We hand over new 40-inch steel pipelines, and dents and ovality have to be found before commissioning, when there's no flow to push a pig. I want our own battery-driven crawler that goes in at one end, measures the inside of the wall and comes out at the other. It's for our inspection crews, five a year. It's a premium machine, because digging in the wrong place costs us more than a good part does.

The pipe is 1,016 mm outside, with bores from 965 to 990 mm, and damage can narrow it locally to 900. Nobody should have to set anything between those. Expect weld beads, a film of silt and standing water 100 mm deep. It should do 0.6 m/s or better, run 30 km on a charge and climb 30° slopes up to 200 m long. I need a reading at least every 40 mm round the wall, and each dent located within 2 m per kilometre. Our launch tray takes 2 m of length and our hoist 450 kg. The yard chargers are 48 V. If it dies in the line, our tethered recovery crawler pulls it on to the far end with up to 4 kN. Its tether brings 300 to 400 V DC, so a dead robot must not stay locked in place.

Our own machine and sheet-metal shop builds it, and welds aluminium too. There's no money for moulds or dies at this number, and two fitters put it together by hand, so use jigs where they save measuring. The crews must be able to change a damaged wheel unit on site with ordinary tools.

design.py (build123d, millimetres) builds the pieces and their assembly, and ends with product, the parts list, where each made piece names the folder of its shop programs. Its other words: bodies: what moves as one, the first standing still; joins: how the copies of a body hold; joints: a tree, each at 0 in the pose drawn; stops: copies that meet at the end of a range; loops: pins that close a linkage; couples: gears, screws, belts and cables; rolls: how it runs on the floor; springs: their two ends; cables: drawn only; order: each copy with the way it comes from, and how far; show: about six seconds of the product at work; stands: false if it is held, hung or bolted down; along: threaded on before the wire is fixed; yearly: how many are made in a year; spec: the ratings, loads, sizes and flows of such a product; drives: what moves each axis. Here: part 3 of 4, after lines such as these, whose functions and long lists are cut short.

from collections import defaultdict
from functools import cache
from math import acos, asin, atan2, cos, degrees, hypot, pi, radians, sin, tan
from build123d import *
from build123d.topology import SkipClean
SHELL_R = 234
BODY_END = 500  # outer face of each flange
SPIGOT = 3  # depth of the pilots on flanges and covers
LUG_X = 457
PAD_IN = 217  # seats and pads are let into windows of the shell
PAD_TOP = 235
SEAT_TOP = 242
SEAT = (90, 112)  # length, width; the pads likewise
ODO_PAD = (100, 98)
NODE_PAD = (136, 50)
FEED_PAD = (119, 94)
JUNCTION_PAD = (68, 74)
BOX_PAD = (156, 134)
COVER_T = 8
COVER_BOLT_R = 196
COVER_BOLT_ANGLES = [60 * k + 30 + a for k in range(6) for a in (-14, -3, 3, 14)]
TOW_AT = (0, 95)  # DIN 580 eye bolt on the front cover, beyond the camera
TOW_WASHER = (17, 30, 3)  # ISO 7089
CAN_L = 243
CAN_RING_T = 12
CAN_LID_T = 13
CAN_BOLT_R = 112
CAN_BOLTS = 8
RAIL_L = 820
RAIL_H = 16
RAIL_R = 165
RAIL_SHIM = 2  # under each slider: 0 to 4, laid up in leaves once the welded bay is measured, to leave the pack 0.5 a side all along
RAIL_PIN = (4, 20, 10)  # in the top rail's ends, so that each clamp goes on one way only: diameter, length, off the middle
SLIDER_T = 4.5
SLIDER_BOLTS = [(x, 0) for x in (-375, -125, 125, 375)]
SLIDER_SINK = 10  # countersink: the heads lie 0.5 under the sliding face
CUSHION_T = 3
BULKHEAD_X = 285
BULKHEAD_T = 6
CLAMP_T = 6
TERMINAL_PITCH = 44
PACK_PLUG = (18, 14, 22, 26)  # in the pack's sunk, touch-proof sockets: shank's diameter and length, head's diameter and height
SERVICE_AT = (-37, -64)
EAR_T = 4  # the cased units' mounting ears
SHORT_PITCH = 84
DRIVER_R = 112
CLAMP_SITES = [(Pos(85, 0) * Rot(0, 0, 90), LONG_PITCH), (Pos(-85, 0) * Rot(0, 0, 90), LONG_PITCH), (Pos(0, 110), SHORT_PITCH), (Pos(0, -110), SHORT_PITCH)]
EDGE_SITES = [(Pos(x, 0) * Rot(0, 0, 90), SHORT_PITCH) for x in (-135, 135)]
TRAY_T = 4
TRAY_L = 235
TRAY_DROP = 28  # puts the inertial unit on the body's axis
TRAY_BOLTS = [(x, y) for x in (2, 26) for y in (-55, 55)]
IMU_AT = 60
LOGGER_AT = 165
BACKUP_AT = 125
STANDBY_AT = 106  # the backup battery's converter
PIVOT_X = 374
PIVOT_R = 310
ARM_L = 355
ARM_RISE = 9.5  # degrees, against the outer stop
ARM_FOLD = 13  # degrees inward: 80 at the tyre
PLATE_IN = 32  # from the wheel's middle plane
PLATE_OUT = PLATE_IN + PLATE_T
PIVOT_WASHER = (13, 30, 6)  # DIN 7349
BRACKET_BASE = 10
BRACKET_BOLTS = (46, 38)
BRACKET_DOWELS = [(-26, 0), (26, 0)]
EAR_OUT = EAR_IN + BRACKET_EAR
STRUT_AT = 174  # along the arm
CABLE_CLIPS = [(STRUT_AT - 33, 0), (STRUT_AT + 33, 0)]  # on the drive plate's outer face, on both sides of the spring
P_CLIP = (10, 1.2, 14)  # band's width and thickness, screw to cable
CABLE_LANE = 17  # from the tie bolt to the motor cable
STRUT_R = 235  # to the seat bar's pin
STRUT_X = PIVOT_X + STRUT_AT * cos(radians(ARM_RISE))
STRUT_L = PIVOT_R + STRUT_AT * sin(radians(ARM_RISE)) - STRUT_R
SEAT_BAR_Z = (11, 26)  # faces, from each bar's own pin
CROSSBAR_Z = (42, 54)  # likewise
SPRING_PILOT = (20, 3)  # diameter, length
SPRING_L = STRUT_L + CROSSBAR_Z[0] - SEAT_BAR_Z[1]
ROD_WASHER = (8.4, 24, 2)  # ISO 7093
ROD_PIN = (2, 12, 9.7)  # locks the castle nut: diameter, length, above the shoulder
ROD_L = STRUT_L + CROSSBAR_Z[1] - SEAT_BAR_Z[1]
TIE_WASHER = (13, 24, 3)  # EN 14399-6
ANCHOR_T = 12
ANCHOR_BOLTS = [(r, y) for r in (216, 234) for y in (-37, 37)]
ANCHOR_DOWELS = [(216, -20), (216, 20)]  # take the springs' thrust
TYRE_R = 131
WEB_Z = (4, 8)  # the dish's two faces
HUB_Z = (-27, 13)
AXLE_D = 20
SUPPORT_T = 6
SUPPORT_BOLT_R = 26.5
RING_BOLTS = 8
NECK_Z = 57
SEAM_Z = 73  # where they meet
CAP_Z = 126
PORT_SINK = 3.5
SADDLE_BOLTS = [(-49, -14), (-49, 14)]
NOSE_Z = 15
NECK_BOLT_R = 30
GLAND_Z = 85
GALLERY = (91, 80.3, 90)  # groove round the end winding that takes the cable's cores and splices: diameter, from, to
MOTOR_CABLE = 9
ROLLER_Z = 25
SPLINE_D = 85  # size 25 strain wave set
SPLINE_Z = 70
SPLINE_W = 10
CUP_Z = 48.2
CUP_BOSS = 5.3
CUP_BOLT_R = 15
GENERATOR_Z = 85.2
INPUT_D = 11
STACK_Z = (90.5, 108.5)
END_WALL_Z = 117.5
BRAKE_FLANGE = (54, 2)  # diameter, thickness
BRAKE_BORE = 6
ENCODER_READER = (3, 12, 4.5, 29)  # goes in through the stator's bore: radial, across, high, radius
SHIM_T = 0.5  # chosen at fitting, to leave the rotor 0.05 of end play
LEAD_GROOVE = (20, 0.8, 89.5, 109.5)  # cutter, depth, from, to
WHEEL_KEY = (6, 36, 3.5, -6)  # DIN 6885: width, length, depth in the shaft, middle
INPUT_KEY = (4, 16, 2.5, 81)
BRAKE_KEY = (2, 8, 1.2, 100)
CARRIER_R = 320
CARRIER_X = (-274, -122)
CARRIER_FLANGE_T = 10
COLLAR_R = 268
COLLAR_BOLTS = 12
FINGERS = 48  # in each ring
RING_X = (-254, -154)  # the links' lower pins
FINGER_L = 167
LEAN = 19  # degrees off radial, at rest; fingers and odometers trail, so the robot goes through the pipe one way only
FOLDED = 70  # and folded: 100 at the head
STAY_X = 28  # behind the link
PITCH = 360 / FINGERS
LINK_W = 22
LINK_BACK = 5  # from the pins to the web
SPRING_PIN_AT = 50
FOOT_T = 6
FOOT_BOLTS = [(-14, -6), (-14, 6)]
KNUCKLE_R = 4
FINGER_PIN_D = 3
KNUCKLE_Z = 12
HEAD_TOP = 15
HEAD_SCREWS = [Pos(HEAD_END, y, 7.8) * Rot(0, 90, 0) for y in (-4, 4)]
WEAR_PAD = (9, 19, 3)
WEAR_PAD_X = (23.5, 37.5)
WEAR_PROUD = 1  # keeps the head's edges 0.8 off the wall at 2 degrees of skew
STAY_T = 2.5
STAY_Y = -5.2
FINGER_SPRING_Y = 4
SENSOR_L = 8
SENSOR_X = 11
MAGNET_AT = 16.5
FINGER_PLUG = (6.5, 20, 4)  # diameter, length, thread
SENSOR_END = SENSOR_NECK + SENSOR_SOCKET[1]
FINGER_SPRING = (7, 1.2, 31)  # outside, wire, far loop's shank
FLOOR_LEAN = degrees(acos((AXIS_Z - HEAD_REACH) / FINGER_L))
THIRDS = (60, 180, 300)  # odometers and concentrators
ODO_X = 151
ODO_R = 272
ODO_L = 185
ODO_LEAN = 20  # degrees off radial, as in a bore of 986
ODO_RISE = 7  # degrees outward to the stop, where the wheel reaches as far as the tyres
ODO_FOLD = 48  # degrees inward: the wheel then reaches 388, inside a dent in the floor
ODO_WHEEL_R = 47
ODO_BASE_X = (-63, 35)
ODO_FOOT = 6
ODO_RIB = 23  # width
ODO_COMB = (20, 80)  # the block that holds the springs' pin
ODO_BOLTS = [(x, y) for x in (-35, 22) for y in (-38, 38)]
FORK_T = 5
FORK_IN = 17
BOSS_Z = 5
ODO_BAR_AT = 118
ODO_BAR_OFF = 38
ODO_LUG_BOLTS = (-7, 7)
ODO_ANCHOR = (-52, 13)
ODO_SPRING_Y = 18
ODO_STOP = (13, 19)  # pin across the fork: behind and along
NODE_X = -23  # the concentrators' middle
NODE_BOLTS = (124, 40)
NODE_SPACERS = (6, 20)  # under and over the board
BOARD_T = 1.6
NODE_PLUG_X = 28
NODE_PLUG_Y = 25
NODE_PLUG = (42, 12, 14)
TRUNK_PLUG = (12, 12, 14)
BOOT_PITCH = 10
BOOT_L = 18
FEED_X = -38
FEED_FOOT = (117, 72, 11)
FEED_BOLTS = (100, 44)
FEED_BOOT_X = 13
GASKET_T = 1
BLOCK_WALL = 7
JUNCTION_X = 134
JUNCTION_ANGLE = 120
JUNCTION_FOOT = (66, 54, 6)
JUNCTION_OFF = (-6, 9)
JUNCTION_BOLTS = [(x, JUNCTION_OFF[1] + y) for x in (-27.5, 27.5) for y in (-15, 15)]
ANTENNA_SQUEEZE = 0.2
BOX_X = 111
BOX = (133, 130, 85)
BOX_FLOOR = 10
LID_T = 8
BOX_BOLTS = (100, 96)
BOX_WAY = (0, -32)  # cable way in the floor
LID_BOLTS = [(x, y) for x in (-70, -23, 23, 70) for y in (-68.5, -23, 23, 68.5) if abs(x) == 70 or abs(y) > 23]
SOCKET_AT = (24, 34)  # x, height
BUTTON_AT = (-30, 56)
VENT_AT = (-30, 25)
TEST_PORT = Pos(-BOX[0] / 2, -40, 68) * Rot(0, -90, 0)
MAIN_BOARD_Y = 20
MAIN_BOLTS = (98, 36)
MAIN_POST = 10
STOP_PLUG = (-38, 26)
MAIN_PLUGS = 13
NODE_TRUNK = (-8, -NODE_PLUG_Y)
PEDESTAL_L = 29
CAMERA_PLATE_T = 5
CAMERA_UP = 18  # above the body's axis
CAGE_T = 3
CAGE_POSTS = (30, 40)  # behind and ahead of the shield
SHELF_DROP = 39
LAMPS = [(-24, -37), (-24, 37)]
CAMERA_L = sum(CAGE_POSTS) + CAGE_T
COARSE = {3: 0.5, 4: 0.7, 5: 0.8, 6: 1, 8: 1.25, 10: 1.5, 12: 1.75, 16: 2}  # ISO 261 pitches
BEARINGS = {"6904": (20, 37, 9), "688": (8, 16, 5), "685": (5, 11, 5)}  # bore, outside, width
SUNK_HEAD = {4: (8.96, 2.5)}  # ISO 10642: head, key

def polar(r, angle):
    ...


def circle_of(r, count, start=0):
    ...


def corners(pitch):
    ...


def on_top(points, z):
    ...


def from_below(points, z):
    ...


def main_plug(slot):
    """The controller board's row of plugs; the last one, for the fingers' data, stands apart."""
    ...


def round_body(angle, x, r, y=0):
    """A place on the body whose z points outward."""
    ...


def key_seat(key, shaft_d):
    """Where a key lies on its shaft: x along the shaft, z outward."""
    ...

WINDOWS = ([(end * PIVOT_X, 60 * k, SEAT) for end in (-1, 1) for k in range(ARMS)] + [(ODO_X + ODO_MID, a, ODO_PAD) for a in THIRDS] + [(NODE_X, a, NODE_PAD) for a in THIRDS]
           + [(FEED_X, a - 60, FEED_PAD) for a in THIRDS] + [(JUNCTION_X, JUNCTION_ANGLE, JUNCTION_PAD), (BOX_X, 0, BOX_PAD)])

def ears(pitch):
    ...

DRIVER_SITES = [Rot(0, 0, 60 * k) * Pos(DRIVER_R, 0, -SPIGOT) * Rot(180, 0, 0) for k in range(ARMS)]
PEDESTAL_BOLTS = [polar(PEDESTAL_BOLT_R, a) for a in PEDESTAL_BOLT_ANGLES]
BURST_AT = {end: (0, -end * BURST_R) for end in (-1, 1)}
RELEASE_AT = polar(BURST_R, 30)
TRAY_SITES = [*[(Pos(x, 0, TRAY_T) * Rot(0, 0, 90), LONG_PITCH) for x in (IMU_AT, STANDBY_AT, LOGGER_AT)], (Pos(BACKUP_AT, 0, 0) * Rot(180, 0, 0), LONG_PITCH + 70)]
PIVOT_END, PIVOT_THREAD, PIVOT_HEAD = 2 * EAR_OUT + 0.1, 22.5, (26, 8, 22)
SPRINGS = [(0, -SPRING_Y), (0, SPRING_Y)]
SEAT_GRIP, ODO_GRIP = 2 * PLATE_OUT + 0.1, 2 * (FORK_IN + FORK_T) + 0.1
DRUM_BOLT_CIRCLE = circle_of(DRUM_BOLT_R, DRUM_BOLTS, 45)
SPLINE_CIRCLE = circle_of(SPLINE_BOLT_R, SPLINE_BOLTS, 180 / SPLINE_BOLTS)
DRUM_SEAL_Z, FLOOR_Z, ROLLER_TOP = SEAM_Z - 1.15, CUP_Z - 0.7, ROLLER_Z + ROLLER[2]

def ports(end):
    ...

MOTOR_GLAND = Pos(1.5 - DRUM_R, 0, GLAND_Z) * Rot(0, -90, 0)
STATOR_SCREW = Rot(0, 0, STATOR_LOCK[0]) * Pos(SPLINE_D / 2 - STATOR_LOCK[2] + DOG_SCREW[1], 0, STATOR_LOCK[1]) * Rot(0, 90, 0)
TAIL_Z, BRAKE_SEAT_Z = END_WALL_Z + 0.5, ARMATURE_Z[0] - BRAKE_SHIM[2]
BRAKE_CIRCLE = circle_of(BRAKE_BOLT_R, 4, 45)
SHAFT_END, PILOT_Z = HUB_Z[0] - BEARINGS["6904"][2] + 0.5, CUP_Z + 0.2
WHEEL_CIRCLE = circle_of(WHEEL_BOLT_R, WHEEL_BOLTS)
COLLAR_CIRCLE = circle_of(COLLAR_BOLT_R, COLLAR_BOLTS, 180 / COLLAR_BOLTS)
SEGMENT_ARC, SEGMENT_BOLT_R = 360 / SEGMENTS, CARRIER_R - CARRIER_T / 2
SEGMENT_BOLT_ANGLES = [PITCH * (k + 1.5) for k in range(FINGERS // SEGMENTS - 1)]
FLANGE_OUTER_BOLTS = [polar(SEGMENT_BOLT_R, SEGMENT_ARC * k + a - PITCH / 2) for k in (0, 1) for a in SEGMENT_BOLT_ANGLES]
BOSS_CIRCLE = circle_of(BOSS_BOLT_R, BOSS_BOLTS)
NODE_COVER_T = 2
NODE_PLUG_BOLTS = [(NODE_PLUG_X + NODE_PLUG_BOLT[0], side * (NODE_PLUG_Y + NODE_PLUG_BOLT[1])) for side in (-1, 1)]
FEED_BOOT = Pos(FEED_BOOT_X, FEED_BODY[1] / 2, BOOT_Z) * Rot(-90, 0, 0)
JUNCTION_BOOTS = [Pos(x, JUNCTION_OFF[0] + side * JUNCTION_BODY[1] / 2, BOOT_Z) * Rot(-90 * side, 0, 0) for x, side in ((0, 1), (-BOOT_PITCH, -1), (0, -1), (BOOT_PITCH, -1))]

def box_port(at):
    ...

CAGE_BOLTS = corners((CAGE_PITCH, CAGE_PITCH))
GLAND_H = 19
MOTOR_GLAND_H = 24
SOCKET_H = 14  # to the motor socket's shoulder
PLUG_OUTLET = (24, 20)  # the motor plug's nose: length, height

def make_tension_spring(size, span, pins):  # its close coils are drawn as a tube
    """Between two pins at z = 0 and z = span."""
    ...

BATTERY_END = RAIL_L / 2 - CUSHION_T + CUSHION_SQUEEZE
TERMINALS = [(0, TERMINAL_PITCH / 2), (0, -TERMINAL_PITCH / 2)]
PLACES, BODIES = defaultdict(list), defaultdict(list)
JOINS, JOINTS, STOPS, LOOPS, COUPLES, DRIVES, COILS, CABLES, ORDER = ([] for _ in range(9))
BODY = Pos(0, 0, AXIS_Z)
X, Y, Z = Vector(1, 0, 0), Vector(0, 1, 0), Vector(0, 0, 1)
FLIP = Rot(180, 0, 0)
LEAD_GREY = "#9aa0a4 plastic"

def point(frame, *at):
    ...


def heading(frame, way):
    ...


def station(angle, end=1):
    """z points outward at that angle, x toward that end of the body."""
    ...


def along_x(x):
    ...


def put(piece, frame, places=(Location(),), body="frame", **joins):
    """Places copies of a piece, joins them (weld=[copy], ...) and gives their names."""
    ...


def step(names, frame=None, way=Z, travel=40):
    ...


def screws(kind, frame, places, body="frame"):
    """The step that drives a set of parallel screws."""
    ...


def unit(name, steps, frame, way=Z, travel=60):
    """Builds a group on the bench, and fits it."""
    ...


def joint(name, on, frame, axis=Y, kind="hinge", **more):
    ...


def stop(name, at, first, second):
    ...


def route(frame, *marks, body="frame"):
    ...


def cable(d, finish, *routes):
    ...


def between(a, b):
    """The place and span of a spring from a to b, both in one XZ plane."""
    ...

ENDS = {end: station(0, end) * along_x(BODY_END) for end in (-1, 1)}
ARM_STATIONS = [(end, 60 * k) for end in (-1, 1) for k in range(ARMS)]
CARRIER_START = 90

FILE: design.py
def weld_body():
    """TIG fillets throughout. The seats and flanges are faced, reamed and tapped on the finished weldment, which is then painted."""
    shell = put("Shell", BODY)
    ORDER.append(step(shell))
    bulkheads = []
    for end in ENDS:
        bulkheads += put("Bulkhead", BODY * along_x(end * (BULKHEAD_X + BULKHEAD_T / 2) - BULKHEAD_T / 2), weld=shell)
        ORDER.append(step(bulkheads[-1:], ENDS[end], travel=220))
    ORDER.append(step(put("Battery rail", BODY, [round_body(90 * k, 0, RAIL_R) for k in range(4)], weld=bulkheads), BODY, X, 920))
    ORDER.append(step(put("Band", BODY, weld=shell), BODY, X, 300))
    ORDER.append(step(put("Carrier collar", station(CARRIER_START + PITCH / 2) * along_x(CARRIER_X[0]), weld=shell), BODY, -X, 240))
    pads = {SEAT: "Arm seat", ODO_PAD: "Odometer pad", NODE_PAD: "Concentrator pad", FEED_PAD: "Feed pad", JUNCTION_PAD: "Junction pad", BOX_PAD: "Box pad"}
    for x, angle, size in WINDOWS:
        at = station(angle) * Pos(x, 0, SEAT_TOP if size == SEAT else PAD_TOP)
        ORDER.append(step(put(pads[size], at, weld=shell), at))
    for end in ENDS:
        ORDER.append(step(put("End flange", ENDS[end], weld=shell), ENDS[end]))
    for end, angle in ARM_STATIONS:
        ORDER.append(step(put("Doubler", station(angle, end), weld=shell), station(angle)))
    for end, angle in ARM_STATIONS:
        ORDER.append(step(put("Lifting lug", station(angle + 30, end) * along_x(LUG_X), weld=shell), station(angle + 30)))


def mount(frame, sites):
    """Steps that screw cased units down by their ears: (piece, place, pitch, screw)."""
    steps = []
    for piece, place, pitch, screw in sites:
        steps += [step(put(piece, frame * place), frame * place, travel=70), screws(screw, frame * place, on_top(ears(pitch), EAR_T))]
    return steps


CLAMP_Z = RAIL_L / 2 - BODY_END
CAN_LID = ENDS[1] * Pos(0, 0, COVER_T + CAN_L + CAN_RING_T)
TRAY = CAN_LID * Location(Plane((-TRAY_DROP - TRAY_T, 0, -SPIGOT), x_dir=(0, 0, -1), z_dir=(1, 0, 0)))

def fill_body():
    """Battery, panels and covers go in last, between the wheels, once the cables lie in the shell."""
    for k in range(4):
        rail = BODY * round_body(90 * k, 0, RAIL_R - RAIL_H / 2 - RAIL_SHIM)
        ORDER.extend([*unit(f"slider {k + 1}", [step(put("Rail slider", rail)), step(put("Rail shim", rail), rail)], BODY, X, 1300),
                      screws("Countersunk screw M4x16", rail, from_below(SLIDER_BOLTS, (SLIDER_SINK - SUNK_HEAD[4][0]) / 2 - SLIDER_T))])
    ORDER.append(step(put("Battery", BODY), BODY, X, 1300))
    power = {-1: ("Branch fuse block", "Contactor", "Main fuse", "Current shunt", "Control fuse", "Release converter"),
             1: ("Branch fuse block", "Converter", "Brake chopper", "Dump resistor", "Supply distributor", "Charge diodes")}
    plugs = {-1: ("Plus plug", "Minus plug"), 1: ("Management plug", "Charging plug")}
    for end, frame in reversed(ENDS.items()):
        at, pack = frame * Pos(0, 0, CLAMP_Z), frame * Pos(0, 0, BATTERY_END - BODY_END)
        clamp = put("Battery clamp", at)
        ORDER.append(step(put("Clamp dowel", at * Pos(RAIL_R, RAIL_PIN[2], -RAIL_PIN[1] / 2), press=["Battery rail-1"]), at))
        ORDER.extend(unit(f"power panel {end}", [
            step(clamp), step(put("Battery cushion", at * Pos(0, 0, -CUSHION_T), glue=clamp), at, -Z),
            *mount(at * Pos(0, 0, CLAMP_T), [(piece, *site, "Cap screw M4x10") for piece, site in zip(power[end], CLAMP_SITES + EDGE_SITES)])], frame, travel=460))
        ORDER.append(screws("Cap screw M8x25", at, on_top(circle_of(RAIL_R, 4), CLAMP_T)))
        ORDER.extend(step(put(piece, pack * Pos(place), press=["Battery-1"]), pack) for piece, place in zip(plugs[end], TERMINALS))
        if end < 0:  # the service plug goes in when all else is wired, and comes out first
            ORDER.append(step(put("Service plug", pack * Pos(SERVICE_AT), press=["Battery-1"]), pack, travel=70))
        cover = put("Front cover" if end < 0 else "Rear cover", frame)
        steps = [step(cover)]
        if end > 0:
            can = put("Can", frame * Pos(0, 0, COVER_T), weld=cover)
            steps += [step(can, frame), step(put("Can ring", CAN_LID * Pos(0, 0, -CAN_RING_T), weld=can), frame)]
        else:
            inside = frame * Pos(*TOW_AT, -SPIGOT) * FLIP
            steps += [step(put("Release socket", frame * Pos(*RELEASE_AT, COVER_T)), frame), step(put("Tow eye", frame * Pos(*TOW_AT, COVER_T) * Rot(0, 0, 90)), frame),  # set with thread sealant
                      step(put("Washer M16", inside), inside), step(put("Thin nut M16", inside * Pos(0, 0, TOW_WASHER[2])), inside)]
        steps.append(step(put("Burst vent", frame * Pos(*BURST_AT[end], COVER_T)), frame))
        steps += mount(frame, [("Servo driver", site, SHORT_PITCH, "Cap screw M4x10") for site in DRIVER_SITES])
        ORDER.extend(unit(f"cover {end}", steps + [step(put("Cover O-ring", frame * Pos(0, 0, 1.15)), frame, -Z)], frame, travel=400))
        ORDER.append(screws("Cap screw M5x16", frame, on_top([polar(COVER_BOLT_R, a) for a in COVER_BOLT_ANGLES], COVER_T)))
    ORDER.extend(unit("instruments", [
        step(put("Can lid", CAN_LID)), step(put("Lid O-ring", CAN_LID * Pos(0, 0, 1.15)), CAN_LID, -Z), step(put("Instrument tray", TRAY), CAN_LID, -Z),
        screws("Cap screw M5x12", CAN_LID, from_below(TRAY_BOLTS, -SPIGOT - TRAY_T)),
        *mount(TRAY, [(piece, *site, "Cap screw M4x8") for piece, site in zip(("Inertial unit", "Backup converter", "Logger", "Backup battery"), TRAY_SITES)])], CAN_LID, travel=350))
    ORDER.append(screws("Cap screw M4x16", CAN_LID, on_top(circle_of(CAN_BOLT_R, CAN_BOLTS), CAN_LID_T - 4.5)))


CAMERA_BASE = ENDS[-1] * Pos(0, 0, COVER_T + PEDESTAL_L + CAMERA_PLATE_T)


def fit_camera():
    cover, plate, axis = ENDS[-1] * Pos(0, 0, COVER_T), CAMERA_BASE, CAMERA_BASE * Pos(CAMERA_UP, 0, 0)
    back = put("Camera plate", plate * Pos(0, 0, -CAMERA_PLATE_T))
    ORDER.extend([
        step(put("Cable gland", cover * Pos(CAMERA_UP, 0, 0)), cover), step(put("Camera pedestal", cover), cover), step(back, plate), step(put("Camera cushion", axis, glue=back), axis),
        screws("Cap screw M4x40", plate, on_top(PEDESTAL_BOLTS, 0)), step(put("Lamp", plate, on_top(LAMPS, 0)), plate),
        step(put("Standoff 30", axis, on_top(CAGE_BOLTS, 0)), axis), step(put("Camera shield", axis * Pos(-SHELF_DROP, 0, CAGE_POSTS[0])), axis),
        step(put("Standoff 40", axis, on_top(CAGE_BOLTS, CAGE_POSTS[0] + CAGE_T)), axis), step(put("Camera", axis), axis, travel=90),
        step(put("Camera bezel", axis * Pos(0, 0, CAMERA_L)), axis), screws("Button screw M3x8", axis, on_top(CAGE_BOLTS, CAMERA_L + CAGE_T))])


def on_pad(angle, x):
    return station(angle) * Pos(x, 0, PAD_TOP)


BOX_AT, JUNCTION_AT = on_pad(0, BOX_X) * Pos(0, 0, GASKET_T), on_pad(JUNCTION_ANGLE, JUNCTION_X) * Pos(0, 0, GASKET_T)
NODE_BOARD_TOP = NODE_SPACERS[0] + BOARD_T


def fit_boxes():
    for angle in THIRDS:
        at, bolts = on_pad(angle, NODE_X), corners(NODE_BOLTS)
        ORDER.append(step(put("Spacer 6", at, on_top(bolts, 0)), at))
        board = put("Concentrator board", at * Pos(0, 0, NODE_SPACERS[0]))
        plugs = put("Probe connector", at, [Pos(NODE_PLUG_X, side * NODE_PLUG_Y, NODE_BOARD_TOP) * Rot(0, 0, 90 - 90 * side) for side in (1, -1)], solder=board)
        plugs += put("Trunk connector", at * Pos(*NODE_TRUNK, NODE_BOARD_TOP), solder=board)
        top = NODE_BOARD_TOP + NODE_SPACERS[1]
        ORDER.extend([*unit(f"concentrator {angle}", [step(board), step(plugs, at)], at), step(put("Spacer 20", at, on_top(bolts, NODE_BOARD_TOP)), at),
                      step(put("Spacer 6", at, on_top(NODE_PLUG_BOLTS, NODE_BOARD_TOP + NODE_PLUG[2])), at), step(put("Concentrator cover", at * Pos(0, 0, top)), at),
                      screws("Cap screw M3x35", at, on_top(bolts, top + NODE_COVER_T)), screws("Cap screw M3x12", at, on_top(NODE_PLUG_BOLTS, top + NODE_COVER_T))])
        pad = on_pad(angle - 60, FEED_X)
        at = pad * Pos(0, 0, GASKET_T)
        ORDER.extend([step(put("Feed gasket", pad), at), step(put("Feed block", at), at), screws("Cap screw M4x20", at, on_top(corners(FEED_BOLTS), FEED_FOOT[2])),
                      step(put("Cable boot", at * FEED_BOOT), at * FEED_BOOT, travel=10)])
    at, block, aerial = JUNCTION_AT, put("Junction block", JUNCTION_AT), JUNCTION_AT * JUNCTION_BOOTS[0]
    ORDER.extend([step(put("Junction gasket", at * Pos(0, 0, -GASKET_T)), at), step(block, at), screws("Cap screw M4x16", at, on_top(JUNCTION_BOLTS, JUNCTION_FOOT[2])),
                  step(put("Antenna gasket", aerial, glue=block), aerial, travel=20), step(put("Antenna", aerial * Pos(0, 0, GASKET_T - ANTENNA_SQUEEZE)), aerial, travel=10),
                  *[step(put("Cable boot", at * boot), at * boot, travel=10) for boot in JUNCTION_BOOTS[1:]]])
    at, board, lid = BOX_AT, BOX_AT * Pos(0, MAIN_BOARD_Y, BOX_FLOOR + MAIN_POST), BOX_AT * Pos(0, 0, BOX[2] + GASKET_T)
    ORDER.extend([
        step(put("Box gasket", on_pad(0, BOX_X)), at), step(put("Control box", at), at), screws("Cap screw M6x20", at, on_top(corners(BOX_BOLTS), BOX_FLOOR)),
        step(put("Standoff 10", board, on_top(corners(MAIN_BOLTS), -MAIN_POST)), at, travel=90), step(put("Controller board", board), at, travel=90),
        screws("Button screw M3x8", board, on_top(corners(MAIN_BOLTS), BOARD_T)),
        *[step(put(piece, at * box_port(port)), at, -Y) for piece, port in (("Vent", VENT_AT), ("Stop button", BUTTON_AT), ("Charging socket", SOCKET_AT))],
        step(put("Port plug", at * TEST_PORT), at, -X, 12),
        step(put("Lid gasket", lid * Pos(0, 0, -GASKET_T)), at), step(put("Box lid", lid), at), screws("Cap screw M4x16", lid, on_top(LID_BOLTS, LID_T))])


def fit_carrier():
    for k in range(3):
        at = station(CARRIER_START + PITCH / 2 + 120 * k) * along_x(CARRIER_X[0] - CARRIER_FLANGE_T)
        ORDER.extend([step(put("Carrier flange", at), at, (*polar(1, 60), 0), 220), screws("Cap screw M6x20", at, from_below(COLLAR_CIRCLE[:COLLAR_BOLTS // 3], 0))])
        for half in (0, 1):
            angle, count = CARRIER_START + 120 * k + SEGMENT_ARC * half, len(SEGMENT_BOLT_ANGLES)
            ORDER.extend([step(put("Carrier segment", station(angle)), station(angle + SEGMENT_ARC / 2), travel=80),
                          screws("Cap screw M6x20", at, from_below(FLANGE_OUTER_BOLTS[half * count:(half + 1) * count], 0))])


SENSOR_AT = Pos(SENSOR_X, 0, KNUCKLE_Z + KNUCKLE_R - SENSOR_L)
PLUG_AT = SENSOR_AT * Pos(0, 0, -SENSOR_END)


def finger_places(lean):
    """The link, the head, and the spring with its span."""
    link = Pos(0, 0, KNUCKLE_Z) * Rot(0, lean, 0)
    head = link * Pos(0, 0, FINGER_L) * Rot(0, -lean, 0)
    return link, head, *between(link * Pos(0, FINGER_SPRING_Y, SPRING_PIN_AT), head * Pos(STAY_X, FINGER_SPRING_Y, 0))


def make_finger_spring(lean):
    return make_tension_spring(FINGER_SPRING, finger_places(lean)[3], (FINGER_PIN_D, FINGER_PIN_D))


def finger_name(ring, angle):
    return f"finger {'AB'[ring]}{int(angle / PITCH) + 1}"


def fit_finger(ring, angle):
    """A parallelogram keeps the head flat on the wall. The plug is drawn up through the carrier, and its ring is tightened in the open, before the base goes down."""
    at, name = station(angle) * Pos(RING_X[ring], 0, CARRIER_R), finger_name(ring, angle)
    stay_body, head_body = name + " stay", name + " head"
    lean = FLOOR_LEAN + 0.1 if abs(angle - 180) <= PITCH else LEAN
    link_at, head_at, spring_at, span = finger_places(lean)
    behind, pin, plug = Pos(STAY_X, 0, 0), Pos(0, LINK_W / 2, 0) * Rot(90, 0, 0), at * PLUG_AT * FLIP
    base, link, head = put("Finger base", at), put("Finger link", at * link_at, body=name), put("Probe head", at * head_at, body=head_body)
    spring = put("Finger spring" if lean == LEAN else "Finger spring stretched", at * spring_at, body=name)  # one spring, listed at two lengths
    ORDER.extend(unit(name, [
        step(base), step(put("Hall sensor", at * SENSOR_AT, glue=base), at, travel=26),
        step(link, at * link_at, -X, 25), step(put("Finger magnet", at * link_at * Pos(-LINK_BACK, 0, MAGNET_AT) * Rot(0, 90, 0), body=name, glue=link), at, X, 45),
        step(put("Finger stay", at * behind * link_at * Pos(0, STAY_Y + STAY_T / 2, 0) * Rot(90, 0, 0), body=stay_body), at, X, 15),
        step(put("Finger pin", at, [link_at * pin, behind * link_at * pin], press=base), at, Y, 26),
        step(spring, at * spring_at, travel=140), step(put("Finger spring pin", at * link_at * Pos(0, 0, SPRING_PIN_AT) * pin, body=name, press=link), at, Y, 26),
        step(head, at * link_at, travel=20), step(put("Finger pin", at * head_at, [pin, behind * pin], body=head_body, press=head), at, Y, 26),
        step(put("Wear pad", at * head_at, [Pos(x, 0, HEAD_TOP + WEAR_PROUD - WEAR_PAD[2]) for x in WEAR_PAD_X], body=head_body, glue=head), at, travel=6),
        screws("Button screw M3x6", at * head_at, HEAD_SCREWS, head_body), step(put("Finger plug", plug) + put("Coupling ring", plug), at, -Z, 8)], at, travel=200))
    ORDER.append(screws("Cap screw M4x14", at, on_top(FOOT_BOLTS, FOOT_T)))
    joint(name, "frame", at * link_at, range=[round(LEAN - lean, 2), round(FOLDED - lean, 2)], holds_by="load")
    joint(stay_body, "frame", at * behind * link_at)
    joint(head_body, name, at * head_at)
    LOOPS.append({"between": [head_body, stay_body], "at": point(at * head_at * behind), "axis": heading(at, Y)})
    COILS.append({"copy": spring[0], "from": [name, point(at * spring_at)], "to": [head_body, point(at * spring_at, 0, 0, span)]})


def odometer_spring(y):
    return between(Pos(ODO_ANCHOR[0], y, ODO_ANCHOR[1]), Rot(0, ODO_LEAN, 0) * Pos(-ODO_BAR_OFF, y, ODO_BAR_AT))


def fit_odometer(angle):
    name = f"odometer {THIRDS.index(angle) + 1}"
    wheel_body, at = name + " wheel", station(angle) * Pos(ODO_X, 0, ODO_R)
    fork = at * Rot(0, ODO_LEAN, 0) * Rot(90, 0, 0)
    axle_at, cross = fork * Pos(0, ODO_L, 0), Rot(90, 0, 0)
    base, axle = put("Odometer base", at), put("Odometer axle", axle_at, body=wheel_body)
    steps, plates = [step(axle), step(put("Odometer wheel", axle_at, body=wheel_body, glue=axle), fork)], []
    for side, low in ((axle_at, FORK_IN), (axle_at * FLIP, -FORK_IN - FORK_T)):
        wired = (low > 0) == (angle < JUNCTION_ANGLE)  # the sensor sits on the junction block's side
        boss, seat = put("Odometer boss", side, body=name), side * Pos(0, 0, BOSS_Z)
        plates += put("Fork plate", fork * Pos(0, 0, low), body=name)
        steps += [step(put("Odometer bearing inner ring", seat, body=wheel_body, press=axle) + put("Odometer bearing outer ring", seat, body=name, press=boss), side),
                  *([step(put("Odometer magnet", seat * Pos(0, 0, BEARINGS["688"][2]), body=wheel_body, glue=axle), side)] if wired else []), step(boss, side), step(plates[-1:], side),
                  screws("Button screw M3x10", side, on_top(BOSS_CIRCLE, FORK_IN + FORK_T), name),
                  step(put("Odometer sensor" if wired else "Blanking plug", side * Pos(0, 0, FORK_IN + FORK_T - SENSOR_L), body=name, glue=boss), side)]
    springs = put("Odometer spring", at, [odometer_spring(y)[0] for y in (-ODO_SPRING_Y, ODO_SPRING_Y)], body=name)
    lug_bolts = [(x, ODO_BAR_AT) for x in (-ODO_BAR_OFF, *ODO_LUG_BOLTS)]
    stop_pin = put("Odometer stop pin", fork * Pos(*ODO_STOP, -22.5), body=name, press=plates)
    pin_at = fork * Pos(0, 0, FORK_IN + FORK_T)
    pin = put("Odometer pin", pin_at, body=name)
    ORDER.extend([
        step(base, at), screws("Cap screw M6x16", at, on_top(ODO_BOLTS, PAD_TOP - ODO_R + ODO_FOOT)),
        *[step(put("Odometer bush", side * Pos(0, 0, ODO_RIB / 2), press=base), side, travel=20) for side in (fork, fork * FLIP)],
        *unit(name, steps, at, (1, 0, 1), 80), step(pin, fork, travel=55), step(put("E-clip", pin_at * Pos(0, 0, -ODO_GRIP - 1) * Rot(0, 0, -90), body=name, snap=pin), fork, Y, 20),
        step(stop_pin, at, Y, 50), step(springs, at, travel=30), step(put("Odometer spring pin", at * Pos(ODO_ANCHOR[0], 0, ODO_ANCHOR[1]) * cross * Pos(0, 0, -ODO_COMB[1] / 2), press=base), at, Y, 85),
        step(put("Spring bar", fork * Pos(-ODO_BAR_OFF, ODO_BAR_AT, 0), body=name), fork, travel=50),
        step(put("Spring lug", fork * Pos(0, ODO_BAR_AT, FORK_IN + FORK_T), body=name), fork), screws("Button screw M4x10", fork, on_top(lug_bolts, FORK_IN + 2 * FORK_T), name),
        step(put("Spring lug", fork * Pos(0, ODO_BAR_AT, -FORK_IN - 2 * FORK_T), body=name), fork, -Z), screws("Button screw M4x10", fork, from_below(lug_bolts, -FORK_IN - 2 * FORK_T), name)])
    joint(name, "frame", at, range=[-ODO_RISE, ODO_FOLD], holds_by="load")
    joint(wheel_body, name, axle_at, -Z)
    stop(name, -ODO_RISE, stop_pin, base)
    stop(name, ODO_FOLD, stop_pin, base)
    for spring, y in zip(springs, (-ODO_SPRING_Y, ODO_SPRING_Y)):
        place, span = odometer_spring(y)
        COILS.append({"copy": spring, "from": ["frame", point(at * place)], "to": [name, point(at * place, 0, 0, span)]})


def build_drive(at, end, arm, wheel, rotor):
    """Bench steps of one wheel drive: reducer, rotor, then the motor's cup."""
    gear, shaft = put("Gear housing", at, body=arm), put("Wheel shaft", at, body=wheel)
    spindle = put("Rotor shaft", at, body=rotor)
    cup, bell = put("Front motor housing" if end < 0 else "Rear motor housing", at, body=arm), put("Rotor bell", at, body=rotor, press=spindle)
    flexspline, generator = put("Flexspline", at, body=wheel), put("Wave generator", at, body=rotor)
    stator, magnets = put("Motor stator", at, body=arm, press=cup), put("Motor rotor", at, body=rotor, glue=bell)
    roller, pilot, tail = (at * Pos(0, 0, z) for z in (ROLLER_Z, PILOT_Z, TAIL_Z))
    joint(wheel, arm, at, Z)
    joint(rotor, arm, at * Pos(0, 0, GENERATOR_Z), Z)
    COUPLES.append({"follows": rotor, "drive": wheel, "ratio": -50, "between": generator + flexspline, "unit": True})
    # 1.9 N m x 50 x 0.72; the driver limits the peak. The drum sheds about 55 W at 75 C: 18 N m at full speed for good, where a level run takes 7.
    # The driver then slows down: it holds the cup to 75 C by the encoder reader's sensor, and the winding to 120 C by its Pt100.
    DRIVES.append({"joint": wheel, "by": stator + magnets, "rated": 68.5, "peak": 121, "speed": 306, "brake": True})
    return [
        step(gear), step(put("Output bearing shim", at * Pos(0, 0, ROLLER_TOP), body=arm), at, -Z),
        step(put("Output bearing outer ring", roller, body=arm, press=gear) + put("Output bearing inner ring", roller, body=wheel, press=shaft), at, -Z),
        step(put("Bore circlip", at, body=arm, snap=gear), at, -Z), step(put("Shaft seal", at * Pos(0, 0, NOSE_Z), body=arm, press=gear), at, -Z),
        step(shaft, at, travel=110), step(put("Seal sleeve", at, body=wheel), at, -Z, 70),
        step(put("Rotor shim", pilot * Pos(0, 0, -SHIM_T), body=wheel), at),
        step(put("Bearing 688 outer ring", pilot, body=wheel, press=shaft) + put("Bearing 688 inner ring", pilot, body=rotor, press=spindle), at),
        step(flexspline, at), screws("Cap screw M6x12", at, on_top(circle_of(CUP_BOLT_R, RING_BOLTS), CUP_Z + CUP_BOSS), wheel),
        step(put("Circular spline", at, body=arm), at), screws("Cap screw M4x16", at, on_top(SPLINE_CIRCLE, SPLINE_Z + SPLINE_W), arm),
        step(put("Drum O-ring", at * Pos(0, 0, (DRUM_SEAL_Z + SEAM_Z) / 2), body=arm), at),
        *unit(rotor, [
            step(spindle), step(put("Input key", at * Location(key_seat(INPUT_KEY, INPUT_D)), body=rotor), at, X, 12),
            step(generator, at, travel=60), step(bell, at), step(put("Shaft circlip", at, body=rotor, snap=spindle), at),
            step(put("Brake shim", at * Pos(0, 0, BRAKE_SEAT_Z), body=rotor), at), step(put("Brake key", at * Location(key_seat(BRAKE_KEY, BRAKE_BORE)), body=rotor), at, X, 12),
            step(put("Brake armature", at, body=rotor, glue=spindle), at),  # measured dry on its shim, then glued
            step(magnets, at), step(put("Encoder ring", at, body=rotor, glue=bell), at)], at),
        *unit(rotor + " cup", [
            step(cup), step(stator, at, -Z, 50),  # only the bare polyimide lead lies in the hot cup; all else goes in cold, through the stator's bore
            step(put("Stator set screw", at * STATOR_SCREW, body=arm), at * STATOR_SCREW, travel=14),
            step(put("Bearing 685 outer ring", tail, body=arm, press=cup) + put("Bearing 685 inner ring", tail, body=rotor, press=spindle), at, -Z, 55),
            step(put("Encoder reader", at, body=arm, glue=cup), at, -Z, 50), step(put("Brake", at, body=arm), at, -Z, 50),
            screws("Button screw M3x6", at, from_below(BRAKE_CIRCLE, END_WALL_Z - BRAKE_FLANGE[1]), arm), step(put("Motor gland", at * MOTOR_GLAND, body=arm), at, -X, 12),
            {"put": put("Splice potting", at, body=arm, glue=cup), "in_place": "poured"},  # the cable is spliced and potted in the open cup
            step(put("Port plug", at, on_top(ports(end), CAP_Z - PORT_SINK), arm), at, travel=12)], at),
        screws("Cap screw M3x25", at, from_below(DRUM_BOLT_CIRCLE, NECK_Z), arm)]


def arm_name(kind, end, angle):
    return f"{'front' if end < 0 else 'rear'} {kind} {angle // 60 + 1}"


def fit_arm(end, angle):
    arm, wheel, rotor, strut, slide = (arm_name(kind, end, angle) for kind in ("arm", "wheel", "rotor", "strut", "crossbar"))
    here = station(angle, end)
    seat, anchor, foot = here * Pos(PIVOT_X, 0, SEAT_TOP), here * along_x(BODY_END), here * Pos(STRUT_X, 0, STRUT_R)
    top, pivot, cross = foot * Pos(0, 0, STRUT_L), here * Pos(PIVOT_X, 0, PIVOT_R), Rot(-90 * end, 0, 0)
    plates = pivot * Rot(0, -ARM_RISE, 0) * cross
    axle, pin_at = plates * Pos(ARM_L, 0, 0), foot * cross * Pos(0, 0, PLATE_OUT)
    sleeves, springs = (put(piece, foot, on_top(SPRINGS, SEAT_BAR_Z[1]), strut) for piece in ("Stop sleeve", "Arm spring"))
    pin, crossbar = put("Seat pin", pin_at, body=strut), put("Crossbar", top, body=slide)
    washers, rods = [], []
    for k, place in enumerate(on_top(SPRINGS, SEAT_BAR_Z[1])):
        rod, shoulder = put("Guide rod", foot * place, body=strut), foot * place * Pos(0, 0, ROD_L)
        washers += put("Large washer M8", shoulder, body=strut)
        rods += unit(f"{strut} rod {k + 1}", [
            step(rod), step(washers[-1:], foot), step(put("Castle nut M8", shoulder * Pos(0, 0, ROD_WASHER[2]), body=strut), foot),
            step(put("Rod pin", shoulder * Pos(0, ROD_PIN[1] / 2, ROD_PIN[2]) * Rot(90, 0, 0), body=strut, press=rod), foot, Y, 20)], foot, travel=180)
    drive_plate, support_plate = put("Drive plate", plates * Pos(0, 0, PLATE_IN), body=arm), put("Support plate", plates * Pos(0, 0, -PLATE_OUT), body=arm)
    drive = build_drive(axle, end, arm, wheel, rotor)
    shaft, flange, far = [f"Wheel shaft-{len(PLACES['Wheel shaft'])}"], put("Support flange", axle, body=arm), axle * Pos(0, 0, HUB_Z[0] - BEARINGS["6904"][2])
    ORDER.extend([
        step(put("Motor socket", seat), seat), step(put("Dowel", seat, on_top(BRACKET_DOWELS, -9), press=[f"Arm seat-{ARM_STATIONS.index((end, angle)) + 1}"]), seat),
        step(put("Arm bracket", seat), seat), screws("Cap screw M10x25", seat, on_top(corners(BRACKET_BOLTS), BRACKET_BASE)),
        step(put("Dowel", anchor, on_top(ANCHOR_DOWELS, -9), press=[f"End flange-{list(ENDS).index(end) + 1}"]), anchor), step(put("Strut anchor", anchor), anchor), screws("Cap screw M6x22", anchor, on_top(ANCHOR_BOLTS, ANCHOR_T)),
        step(put("Seat bar", foot, body=strut), foot), step(pin, pin_at, travel=90), step(put("E-clip", pin_at * Pos(0, 0, -SEAT_GRIP - 1) * Rot(0, 0, 180), body=strut, snap=pin), here, X, 30),
        step(sleeves, foot, travel=150), step(springs, foot, travel=150),
        *unit(arm, [
            *drive, step(drive_plate, axle, -Z, 80), screws("Cap screw M4x14", axle, from_below(circle_of(NECK_BOLT_R, RING_BOLTS), PLATE_IN), arm),
            step(put("Drive saddle", axle * Pos(0, 0, PLATE_OUT), body=arm), axle, -X), screws("Cap screw M5x16", axle, from_below(SADDLE_BOLTS, PLATE_IN), arm),
            step(put("Wheel key", axle * Location(key_seat(WHEEL_KEY, AXLE_D)), body=wheel), axle, X),
            *unit(wheel, [
                step(put("Wheel hub", axle, body=wheel)), step(put("Rim half", axle, body=wheel), axle),
                step(put("Tyre", axle, body=wheel), axle, -Z, 60), step(put("Rim half", axle * FLIP, body=wheel), axle, -Z),
                screws("Cap screw M6x25", axle, on_top(WHEEL_CIRCLE, WEB_Z[1]), wheel), step(put("Lock nut M6", axle, from_below(WHEEL_CIRCLE, -WEB_Z[1]), wheel), axle, -Z)], axle, -Z),
            step(put("Bearing 6904 inner ring", far, body=wheel, press=shaft) + put("Bearing 6904 outer ring", far, body=arm), axle, -Z),
            step(put("Large washer M8", far * FLIP, body=wheel), axle, -Z), screws("Button screw M8x16", far, from_below([(0, 0)], -2), wheel),
            step(put("Tie axle", plates * Pos(STRUT_AT, 0, 0), body=arm), axle, -Z),
            *unit(slide, [step(crossbar), step(put("Rod bush", top, on_top(SPRINGS, CROSSBAR_Z[0] - SPRING_PILOT[1]), slide, press=crossbar), top)], axle, -Z, 150),
            step(support_plate, axle, -Z, 80), step(flange, axle, -Z), screws("Button screw M4x12", axle, from_below(circle_of(SUPPORT_BOLT_R, RING_BOLTS), -PLATE_OUT - SUPPORT_T), arm),
            *[step(put("Tie washer", side * Pos(STRUT_AT, 0, PLATE_OUT), body=arm), side) for side in (plates, plates * FLIP)],
            *[screws("Hexagon screw M12x30", side, on_top([(STRUT_AT, 0)], PLATE_OUT + TIE_WASHER[2]), arm) for side in (plates, plates * FLIP)],
            step(put("Cable clip", plates, [place * Rot(0, 0, 90 - 90 * end) for place in on_top(CABLE_CLIPS, PLATE_OUT)], arm), plates),
            screws("Button screw M4x10", plates, on_top(CABLE_CLIPS, PLATE_OUT + 2 * P_CLIP[1]), arm),
            *[step(put("Pivot bush", side * Pos(0, 0, PLATE_OUT), body=arm, press=plate), side) for side, plate in ((plates, drive_plate), (plates * FLIP, support_plate))]], here, travel=130),
        step(put("Motor plug", seat * Pos(0, 0, SOCKET_H)), seat, travel=12),
        step(put("Pivot pin", pivot * cross * Pos(0, 0, EAR_OUT)), plates, travel=125), step(put("Washer M12", pivot * cross * FLIP * Pos(0, 0, PIVOT_END - EAR_OUT)), plates, -Z),
        step(put("Lock nut M12", pivot * cross * FLIP * Pos(0, 0, PIVOT_END - EAR_OUT + PIVOT_WASHER[2])), plates, -Z),
        *rods])
    joint(arm, "frame", pivot, range=[0, ARM_FOLD], holds_by="load")
    joint(strut, "frame", foot)
    joint(slide, strut, top, -Z, "slide")
    LOOPS.append({"between": [slide, arm], "at": point(top), "axis": heading(top, Y)})
    stop(arm, 0, crossbar, washers)
    stop(arm, ARM_FOLD, crossbar, sleeves)
    COILS.extend({"copy": spring, "from": [strut, point(foot, *xy, SEAT_BAR_Z[1])], "to": [slide, point(foot, *xy, SEAT_BAR_Z[1] + SPRING_L)]} for spring, xy in zip(springs, SPRINGS))
    lane = -(SPLINE_D + LEAD_GROOVE[1]) / 2
    cable(0.3, "orange plastic", route(axle, ((-ENCODER_READER[3] - ENCODER_READER[0] / 2, 0, END_WALL_Z - 1.5), -X), ((lane + 4, 0, END_WALL_Z - 1.5), -X), ((lane + 2.1, 0, STACK_Z[1] + 2), -Z),
                                       ((lane + 1.1, 0, STACK_Z[1] + 0.6), -X), ((lane, 0, STACK_Z[1] - 0.5), -Z), ((lane, 0, GALLERY[2]), -Z),
                                       ((0.3 - GALLERY[0] / 2, 0, GLAND_Z + 2), (-1, 0, -1)), body=arm))  # flat polyimide lead that brake and encoder plug onto, to its splices
    # The motor cable passes the strut on the drive plate's outer face, and turns in under the plate only behind the body's flange.
    (near, far), half, y, z = (x for x, _ in CABLE_CLIPS), P_CLIP[0] / 2, end * P_CLIP[2], PLATE_OUT + P_CLIP[1] + MOTOR_CABLE / 2
    cable(MOTOR_CABLE, LEAD_GREY, route(axle * MOTOR_GLAND, ((0, 0, -5), Z), ((0, 0, MOTOR_GLAND_H), Z), body=arm),
          route(plates, ((246, y / 2, (z + GLAND_Z) / 2), (-1, 0.5 * end, -1.5)), ((far + half, y, z), -X), ((far - half, y, z), -X), ((STRUT_AT, end * CABLE_LANE, z - 1), -X),
                ((near + half, y, z), -X), ((near - half, y, z), -X), ((112, 23 * end, 49), (-1, 0.9 * end, 0.2)), ((90, 40 * end, 42), (-1, 0.5 * end, -0.8)), body=arm),
          route(seat, ((PLUG_OUTLET[0], 0, SOCKET_H + PLUG_OUTLET[1]), -X)))
    cable(7, LEAD_GREY, route(seat, ((0, 0, -14), -Z), ((0, 0, PAD_IN - SEAT_TOP), -Z), ((26, 0, -50), X), ((80, 0, -56), (1, 0, -0.6)), ((108, 0, DRIVER_R + 35 - SEAT_TOP), -Z)))  # the socket's screened cores


def round_shell(x0, x1, r, start, stop):
    """Marks for a lead that runs round the body from one angle to another, and from x0 to x1."""
    count = int(abs(stop - start) // 25) + 1
    way = (x1 - x0, -r * radians(stop - start), 0)
    return [mark for k in range(count + 1) for mark in route(station(start + (stop - start) * k / count), ((x0 + (x1 - x0) * k / count, 0, r), way))]

def wire_finger(ring, angle):
    """A moulded harness joins four finger plugs to one plug of the nearest concentrator. Each finger's plug lifts out through the carrier with it."""
    node = THIRDS[int(angle // 120)]
    side = 1 if angle < node else -1
    boot = min(int(abs(angle + PITCH / 4 - node) // 15), 3)
    x, y, z = NODE_PLUG_X + (boot - 1.5) * BOOT_PITCH, NODE_PLUG_Y + NODE_PLUG[1] / 2 + BOOT_L, NODE_BOARD_TOP + NODE_PLUG[2] / 2
    lane, under, top = side * (y + 8 + 2.5 * boot), RING_X[ring] + SENSOR_X, CARRIER_R + PLUG_AT.position.Z - FINGER_PLUG[1]
    meet = node - side * 15
    turn = 4 if meet > angle else -4
    cable(1.6, LEAD_GREY, route(station(angle), ((under, 0, top), -Z)),
          round_shell(under, CARRIER_X[1] - 25, COLLAR_R + 3 * boot, angle + turn, meet - turn) if abs(meet - angle) > 12 else [],
          route(on_pad(node, NODE_X), ((CARRIER_X[1] + 10 - NODE_X, lane, z), X), ((x - 8, lane, z), X), ((x, side * y, z), Y * -side)))


def wire_odometer(angle, boot):
    name, at = f"odometer {THIRDS.index(angle) + 1}", station(angle) * Pos(ODO_X, 0, ODO_R)
    side, out, r = (-1 if angle < JUNCTION_ANGLE else 1), FORK_IN + FORK_T, SHELL_R + 3
    marks = route(at * Rot(0, ODO_LEAN, 0), ((0, side * out, ODO_L), Y * side), ((0, side * (out + 6), ODO_L - 8), -Z), ((18, side * (out + 1.5), ODO_L - 45), -Z), ((18, side * (out + 1.5), 40), -Z), body=name)
    marks += route(at, ((4, side * 36, -14), (0, side, -1)), ((0, side * 56, -30), (0, side, -0.8)))
    lane = ODO_X + ODO_BASE_X[0] - 10
    if angle < JUNCTION_ANGLE:
        marks += round_shell(ODO_X, ODO_X + 32, r, angle + 20, JUNCTION_ANGLE - 15) + round_shell(ODO_X + 32, ODO_X + 26, r, JUNCTION_ANGLE, JUNCTION_ANGLE + 16)
    elif angle - JUNCTION_ANGLE > 60:
        marks += round_shell(ODO_X - 6, lane, r, angle - 20, THIRDS[1] + 22) + round_shell(lane, lane, r, THIRDS[1] + 12, THIRDS[1] - 16)
    cable(2.5, LEAD_GREY, marks, route(JUNCTION_AT * JUNCTION_BOOTS[boot], ((0, 0, BOOT_L + 8), -Z), ((0, 0, -BLOCK_WALL), -Z)),
          route(JUNCTION_AT, ((4 * boot - 8, JUNCTION_OFF[0], 0), -Z), ((4 * boot - 8, JUNCTION_OFF[0], -22), -Z)), to_controller(JUNCTION_X, JUNCTION_ANGLE, 3 + boot))


def to_controller(x, angle, slot):
    """From a place inside the shell to the control box's floor, and up to a plug on its board."""
    dx, dy = polar(7.5, 360 * slot / MAIN_PLUGS)
    angle = (angle + 180) % 360 - 180
    turn = 8 if angle > 0 else -8
    (plug, row), top = main_plug(slot), BOX_FLOOR + MAIN_POST + BOARD_T
    return ((round_shell(x, BOX_X + dx, 196, angle - turn, 9 + turn) if abs(angle) > 30 else [])
            + route(BOX_AT, ((dx, BOX_WAY[1] + dy, -22), Z), ((dx, BOX_WAY[1] + dy, top), Z), (((dx + plug) / 2, -20, top + 30), (plug - dx, 24, 0)), ((plug, MAIN_BOARD_Y + row, top), -Z)))


def wire_body():
    front, rear = (ENDS[end] * Pos(0, 0, CLAMP_Z + CLAMP_T) for end in ENDS)
    post, half = BATTERY_END + PACK_PLUG[3] - RAIL_L / 2 - CLAMP_T, TERMINAL_PITCH / 2

    def jumper(d, colour, frame, a, b):
        way = Vector(b) - Vector(a)
        cable(d, colour + " rubber", route(frame, (a, way), (b, way)))

    def past_battery(angle, end, r=186):
        """Round the edge of that end's power panel, toward that end."""
        return route(station(angle, end), ((BULKHEAD_X - 20, 0, r), X), ((RAIL_L / 2 + 10, 0, r), X))

    def backward(marks):
        return [[body, at, [-v for v in way]] for body, at, way in reversed(marks)]

    for colour, a, b in (("red", (2, half + PACK_PLUG[2] / 2, post - 8), (17.5, 104, 32)),  # battery to main fuse
                         ("red", (-22, 106, 29), (-81, 34, 36)),  # main fuse to contactor
                         ("black", (-2, -half - PACK_PLUG[2] / 2, post - 8), (-17.5, -104, 25)),  # battery to shunt
                         ("black", (22, -106, 24), (62, -58, 19))):  # shunt to the return bar
        jumper(13, colour, front, a, b)
    cable(13, "red rubber", route(front, ((-79, -29, 36), (1, 0, 0.1)), ((-14, -29, 41), X), ((57, -29, 26), (1, 0, -0.3))))  # contactor to front fuse block
    for colour, angle, x in (("red", 42, 100), ("black", 48, 82)):  # trunk to the rear fuse block
        near, far = (route(panel, ((x, 58 * end, 20), (1, 1.8 * end, 4.4)), ((x + 19, 92 * end, 45), (1, 1.8 * end, 0))) for end, panel in zip(ENDS, (front, rear)))
        cable(13, colour + " rubber", near, backward(past_battery(angle, -1)), past_battery(angle, 1), backward(far))
    for end, panel in zip(ENDS, (front, rear)):
        for k, site in enumerate(DRIVER_SITES):
            cable(7, "orange rubber", route(panel, ((57, 12 * k - 14, 22), -X), *([] if k else [((36, -11, 43), Z)])), route(ENDS[end] * site, ((-35, 8, 16), X)))  # fused feed, two cores
            if k:
                cable(5, "violet rubber", route(ENDS[end] * DRIVER_SITES[k - 1], ((10, -25, 14), -Y)), route(ENDS[end] * site, ((10, 25, 14), -Y)))  # bus, 24 V and torque-off loop
        cable(3, "violet rubber", route(ENDS[end] * DRIVER_SITES[0], ((25, 25, 14), Y)), backward(past_battery(-38 * end, end)), to_controller(BOX_X + 90 * end, -38 * end, 8 + end))
    # 24 V for each end's drivers and brakes, with the brake release line
    cable(5, "red rubber", route(rear, ((-135, -35, 16), -Y)), route(ENDS[1] * DRIVER_SITES[4], ((25, 25, 14), -Y)))
    cable(5, "red rubber", route(rear, ((-146, -35, 14), -Y), ((-144, -92, 26), -Y)), backward(past_battery(-140, 1)), past_battery(-140, -1), route(ENDS[-1] * DRIVER_SITES[2], ((25, -25, 14), Y)))
    cable(3, "violet rubber", route(rear, ((0, half, post), Z)), route(ENDS[1] * DRIVER_SITES[1], ((-35, -10, 16), X)))  # the battery's management on the bus
    cable(3, "yellow rubber", route(front, ((-85, 58, 14), Y)), backward(past_battery(-135, -1)), to_controller(-200, -135, 8))  # contactor coil and precharge
    cable(2, "white plastic", route(front, ((-35, -110, 10), -X)), backward(past_battery(140, -1)), to_controller(-200, 140, 3))  # shunt's sense pair
    cable(3, "red rubber", route(front, ((-89, 29, 34), -X), ((-135, 17.5, 24), -Z)))  # from the contactor's battery side to the control fuse
    cable(3, "red rubber", route(front, ((-135, -17.5, 24), (0, -1, 1)), ((-142, -84, 30), -Y)), backward(past_battery(144, -1)), past_battery(144, 1), route(rear, ((-122, 88, 28), (1, -1, 0)), ((-100, 58, 14), -Y)))  # converter's input
    cable(3, "black rubber", route(rear, ((57, -46, 12), -X), ((-57, -46, 12), -X)))  # and its return
    cable(5, "red rubber", route(rear, ((-113, 0, 12), -X), ((-117, 0, 12), -X)))  # converter to distributor
    cable(6, "orange rubber", route(ENDS[-1], ((*RELEASE_AT, -SPIGOT), -Z)), route(front, ((128, 70, 36), (0, -0.3, -1)), ((126, 35, 14), -Y)))  # release socket to its converter, with the earth core
    cable(5, "red rubber", route(front, ((144, 35, 14), Y), ((152, 80, 23), (0.2, 1, 0))), backward(past_battery(-33, -1)), past_battery(-33, 1),
          route(rear, ((120, -104, 46), -X), ((-90, -84, 44), (-1, 0.3, 0)), ((-124, -35, 14), Y)))  # release converter to distributor
    cable(7, "orange rubber", route(rear, ((65, 58, 14), Y), ((35, 110, 14), -X)))  # chopper
    cable(7, "orange rubber", route(rear, ((-20, 92, 14), -Y), ((-35, -30, 22), -Y), ((-20, -92, 14), -Y)))  # dump resistor
    cable(3, "red rubber", route(rear, ((-140, 35, 14), Y), ((-134, 104, 18), Y)), backward(past_battery(135, 1)), to_controller(220, 135, 10))  # 24 V to the controller

    def to_box(angle, dx, dy, port, depth):
        """From behind the rear panel, up the middle of the box's cable way, to the back of a port."""
        x, y = BOX_WAY[0] + dx, BOX_WAY[1] + dy
        return (backward(past_battery(angle, 1)) + round_shell(215, BOX_X + 16, 196, angle + 8, 1)
                + route(BOX_AT, ((x, y, -22), Z), ((x, y, BOX_FLOOR), Z), ((port[0] + 2 * dx, depth - BOX[1] / 2, port[1] + dy), -Y)))

    # Charging: both plus pins of the socket lie behind a diode, so they are dead without the charger
    cable(4.5, "black rubber", route(rear, ((-4, -half, post), Z), ((66, -90, 40), (1, -1, 0))), to_box(-49, -2.4, 0, SOCKET_AT, 18))
    cable(4.5, "red rubber", route(rear, ((4, -half, post), Z), ((70, -72, 38), (1, -0.3, 0)), ((122, -35, 14), Y)))
    cable(4.5, "red rubber", route(rear, ((146, -35, 14), -Y), ((134, -108, 26), (-0.2, -1, 0))), to_box(-47, 2.4, 0, SOCKET_AT, 18))
    cable(2.5, "red rubber", route(TRAY, ((BACKUP_AT + 93, -8, -16), X)), route(ENDS[1], ((-6, -7, 0), -Z), ((0, -20, -30), (1, -2, -1)), ((90, -84, -40), X)), route(rear, ((130, -35, 14), Y)))
    cable(2.5, "red rubber", route(rear, ((138, -35, 14), -Y), ((122, -120, 22), (-0.2, -1, 0))), to_box(-52, 0, -3.6, SOCKET_AT, 18))  # the third pin charges the backup battery
    cable(2.5, "yellow rubber", route(rear, ((-65, -58, 22), (1, -1, 0.3)), ((60, -78, 32), X)), to_box(-43, 0, 3.6, BUTTON_AT, 26))  # both converters' enable, through the stop button's second pole
    cable(3, "yellow rubber", route(BOX_AT, ((BUTTON_AT[0], 26 - BOX[1] / 2, BUTTON_AT[1]), Y), ((STOP_PLUG[0], MAIN_BOARD_Y + STOP_PLUG[1], BOX_FLOOR + MAIN_POST + BOARD_T), -Z)))  # stop button
    logger_end = LOGGER_AT + 40
    cable(3, "violet rubber", route(TRAY, ((logger_end, 5, 26), X)), route(ENDS[1], ((0, 5, COVER_T), -Z), ((0, 5, -20), -Z), ((90, 95, -36), (1, 1, 0))), backward(past_battery(54, 1)), to_controller(220, 54, 11))
    cable(3, "blue rubber", route(TRAY, ((logger_end, 10, 30), X)), route(ENDS[1], ((5, 5, COVER_T), -Z), ((5, 5, -20), -Z), ((84, 102, -36), (1, 1, 0))), backward(past_battery(57, 1)), to_controller(220, 57, 12))  # the three trunks' data pairs
    cable(4, "blue rubber", route(CAMERA_BASE, ((CAMERA_UP, 0, 0), -Z)), route(ENDS[-1], ((CAMERA_UP, 0, COVER_T + GLAND_H), -Z), ((CAMERA_UP, 0, -20), -Z), ((-95, -95, -36), (-1, -1, 0))),
          backward(past_battery(130, -1)), past_battery(130, 1), route(ENDS[1], ((-90, 95, -36), (1, -1, 0)), ((-5, 0, -20), Z), ((-5, 0, COVER_T), Z)), route(TRAY, ((logger_end, -3, 22), -X)))  # video
    cable(1.8, "black rubber", route(JUNCTION_AT * JUNCTION_BOOTS[0], ((0, 0, GASKET_T - ANTENNA_SQUEEZE - 6), -Z)), route(JUNCTION_AT, ((0, JUNCTION_OFF[0] + 7, 0), -Z), ((0, JUNCTION_OFF[0] + 7, -22), -Z)), past_battery(126, 1),
          route(ENDS[1], ((-82, 100, -36), (1, -1, 0)), ((-5, 6, -20), Z), ((-5, 6, COVER_T), Z)), route(TRAY, ((logger_end, -9, 22), -X)))  # antenna
    for x, y in LAMPS:
        cable(2, "black rubber", route(CAMERA_BASE, ((x + 9, y, 4), X), ((CAMERA_UP - 8, 0.58 * y, 12), (0, -y, 0))))
    cable(3, "blue rubber", route(TRAY, ((IMU_AT + 28, 0, 28), X), ((LOGGER_AT - 40, 0, 28), X)))
    cable(4, "orange rubber", route(TRAY, ((STANDBY_AT + 10, 50, -16), Y), ((STANDBY_AT + 10, 88, 0), Z), ((STANDBY_AT + 10, 58, 15), -Y)))  # backup battery to its converter
    cable(5, "red rubber", route(TRAY, ((STANDBY_AT, -20, 20), Z), ((LOGGER_AT - 25, -16, 48), X), ((TRAY_L - 20, -8, 42), (1, 0, -0.2))), route(ENDS[1], ((2, -6, COVER_T), -Z), ((2, -6, -15), -Z)),
          route(rear, ((-60, -36, 44), -X), ((-110, -32, 44), -X), ((-135, -18, 22), -Z)))  # and on to the distributor, with the enable line
    for k, angle in enumerate(THIRDS):  # each concentrator's trunk goes in through the next feed block
        block = on_pad(angle + 60, FEED_X) * Pos(0, 0, GASKET_T)
        cable(3, LEAD_GREY, route(on_pad(angle, NODE_X) * Pos(*NODE_TRUNK, NODE_BOARD_TOP), ((0, -TRUNK_PLUG[1] / 2 - BOOT_L, TRUNK_PLUG[2] / 2), -Y)),
              round_shell(NODE_X - 6, NODE_X - 4, SHELL_R + 4, angle + 24, angle + 32),
              route(block * FEED_BOOT, ((0, 0, BOOT_L), -Z), ((0, 0, -25), -Z)), route(block, ((FEED_BOOT_X, 0, -4), -Z), ((FEED_BOOT_X, 0, -22), -Z)), to_controller(FEED_X + FEED_BOOT_X, angle + 60, k))


FINGER_STATIONS = [(ring, PITCH * (k + ring / 2)) for ring in (1, 0) for k in range(FINGERS)]


def lay_out():
    weld_body()
    fit_boxes()
    fit_carrier()
    for ring, angle in FINGER_STATIONS:
        fit_finger(ring, angle)
        wire_finger(ring, angle)
    for end, angle in ARM_STATIONS:
        fit_arm(end, angle)
    for angle, boot in zip(THIRDS, (3, 2, 1)):
        fit_odometer(angle)
        wire_odometer(angle, boot)
    wire_body()
    fill_body()
    fit_camera()


def copies(piece, shape):
    return [place * shape for place in PLACES[piece]]


PLATE, STRONG, SHEET, STAINLESS, RUBBER = "aluminium 6061-T6", "aluminium 7075-T6", "aluminium 5052-H32", "stainless steel 304", "rubber NBR"
BODY_GREY, SATIN, BRIGHT = "#a4adb4 paint", "nickel", "aluminium"
SCREW_STANDARDS = {"Cap": "ISO4762", "Button": "ISO7380", "Countersunk": "ISO10642", "Hexagon": "ISO4017"}
REDUCER_UNIT = "strain wave reducer, high-torque cup component set 25, 50 to 1, 72 N m average, 127 N m peak"
MOTOR_UNIT = "frameless torque motor 85 x 18, bore 51, 1.9 N m, 48 V 16 A 2550 rpm, Hall sensors and Pt100"  # stacked to order between the stock 13 and 23, with its notch
BRAKE_UNIT = "permanent-magnet power-off brake 2 N m, 24 V 11 W, bore 6, 41 x 25.5, flange 54"
ENCODER_UNIT = "magnetic encoder ring and reader 61, bore 51, 16384 steps, with temperature sensor"
PLUG_UNIT = "moulded sensor plug M5 x 0.5, 3 pins, keyed, with knurled coupling ring, IP68"
ROLLER_UNIT = "crossed roller bearing 25 x 41 x 8, split inner ring, 3.83 kN"
SUPPORT_UNIT = "sealed stainless ball bearing 6904-2RS, 20 x 37 x 9"
ODOMETER_UNIT = "sealed stainless ball bearing 688-2RS, 8 x 16 x 5"


def made(folder, material, finish, **more):
    return {"folder": folder, "material": material, "finish": finish, **more}


def sold(name, material, finish, grams, **more):
    return {"bought": name, "material": material, "finish": finish, "grams": grams, **more}


def standard(name):
    return {"bought": name, "finish": "zinc steel"}


def male(d, pitch, length, z=0):
    return {"male": True, "d": d, "pitch": pitch, "from": [0, 0, z], "to": [0, 0, z - length]}


def female(d, x, y, top, bottom, pitch=None):
    return {"male": False, "d": d, "pitch": pitch or COARSE[d], "from": [x, y, top], "to": [x, y, bottom]}


def standoff(length):
    return sold(f"hexagon standoff M3 x {length}, male-female", "brass", "nickel", round(0.22 * length, 1), threads=[male(3, 0.5, 6), female(3, 0, 0, length, length - 7)])


def cruise(distance):
    """Every wheel rolls that far along the pipe."""
    return {"roll": distance, **{arm_name("wheel", end, angle): round(degrees(distance / TYRE_R)) for end, angle in ARM_STATIONS if angle != 180},
            **{f"odometer {k + 1} wheel": round(degrees(distance / ODO_WHEEL_R)) for k in range(len(THIRDS))}}
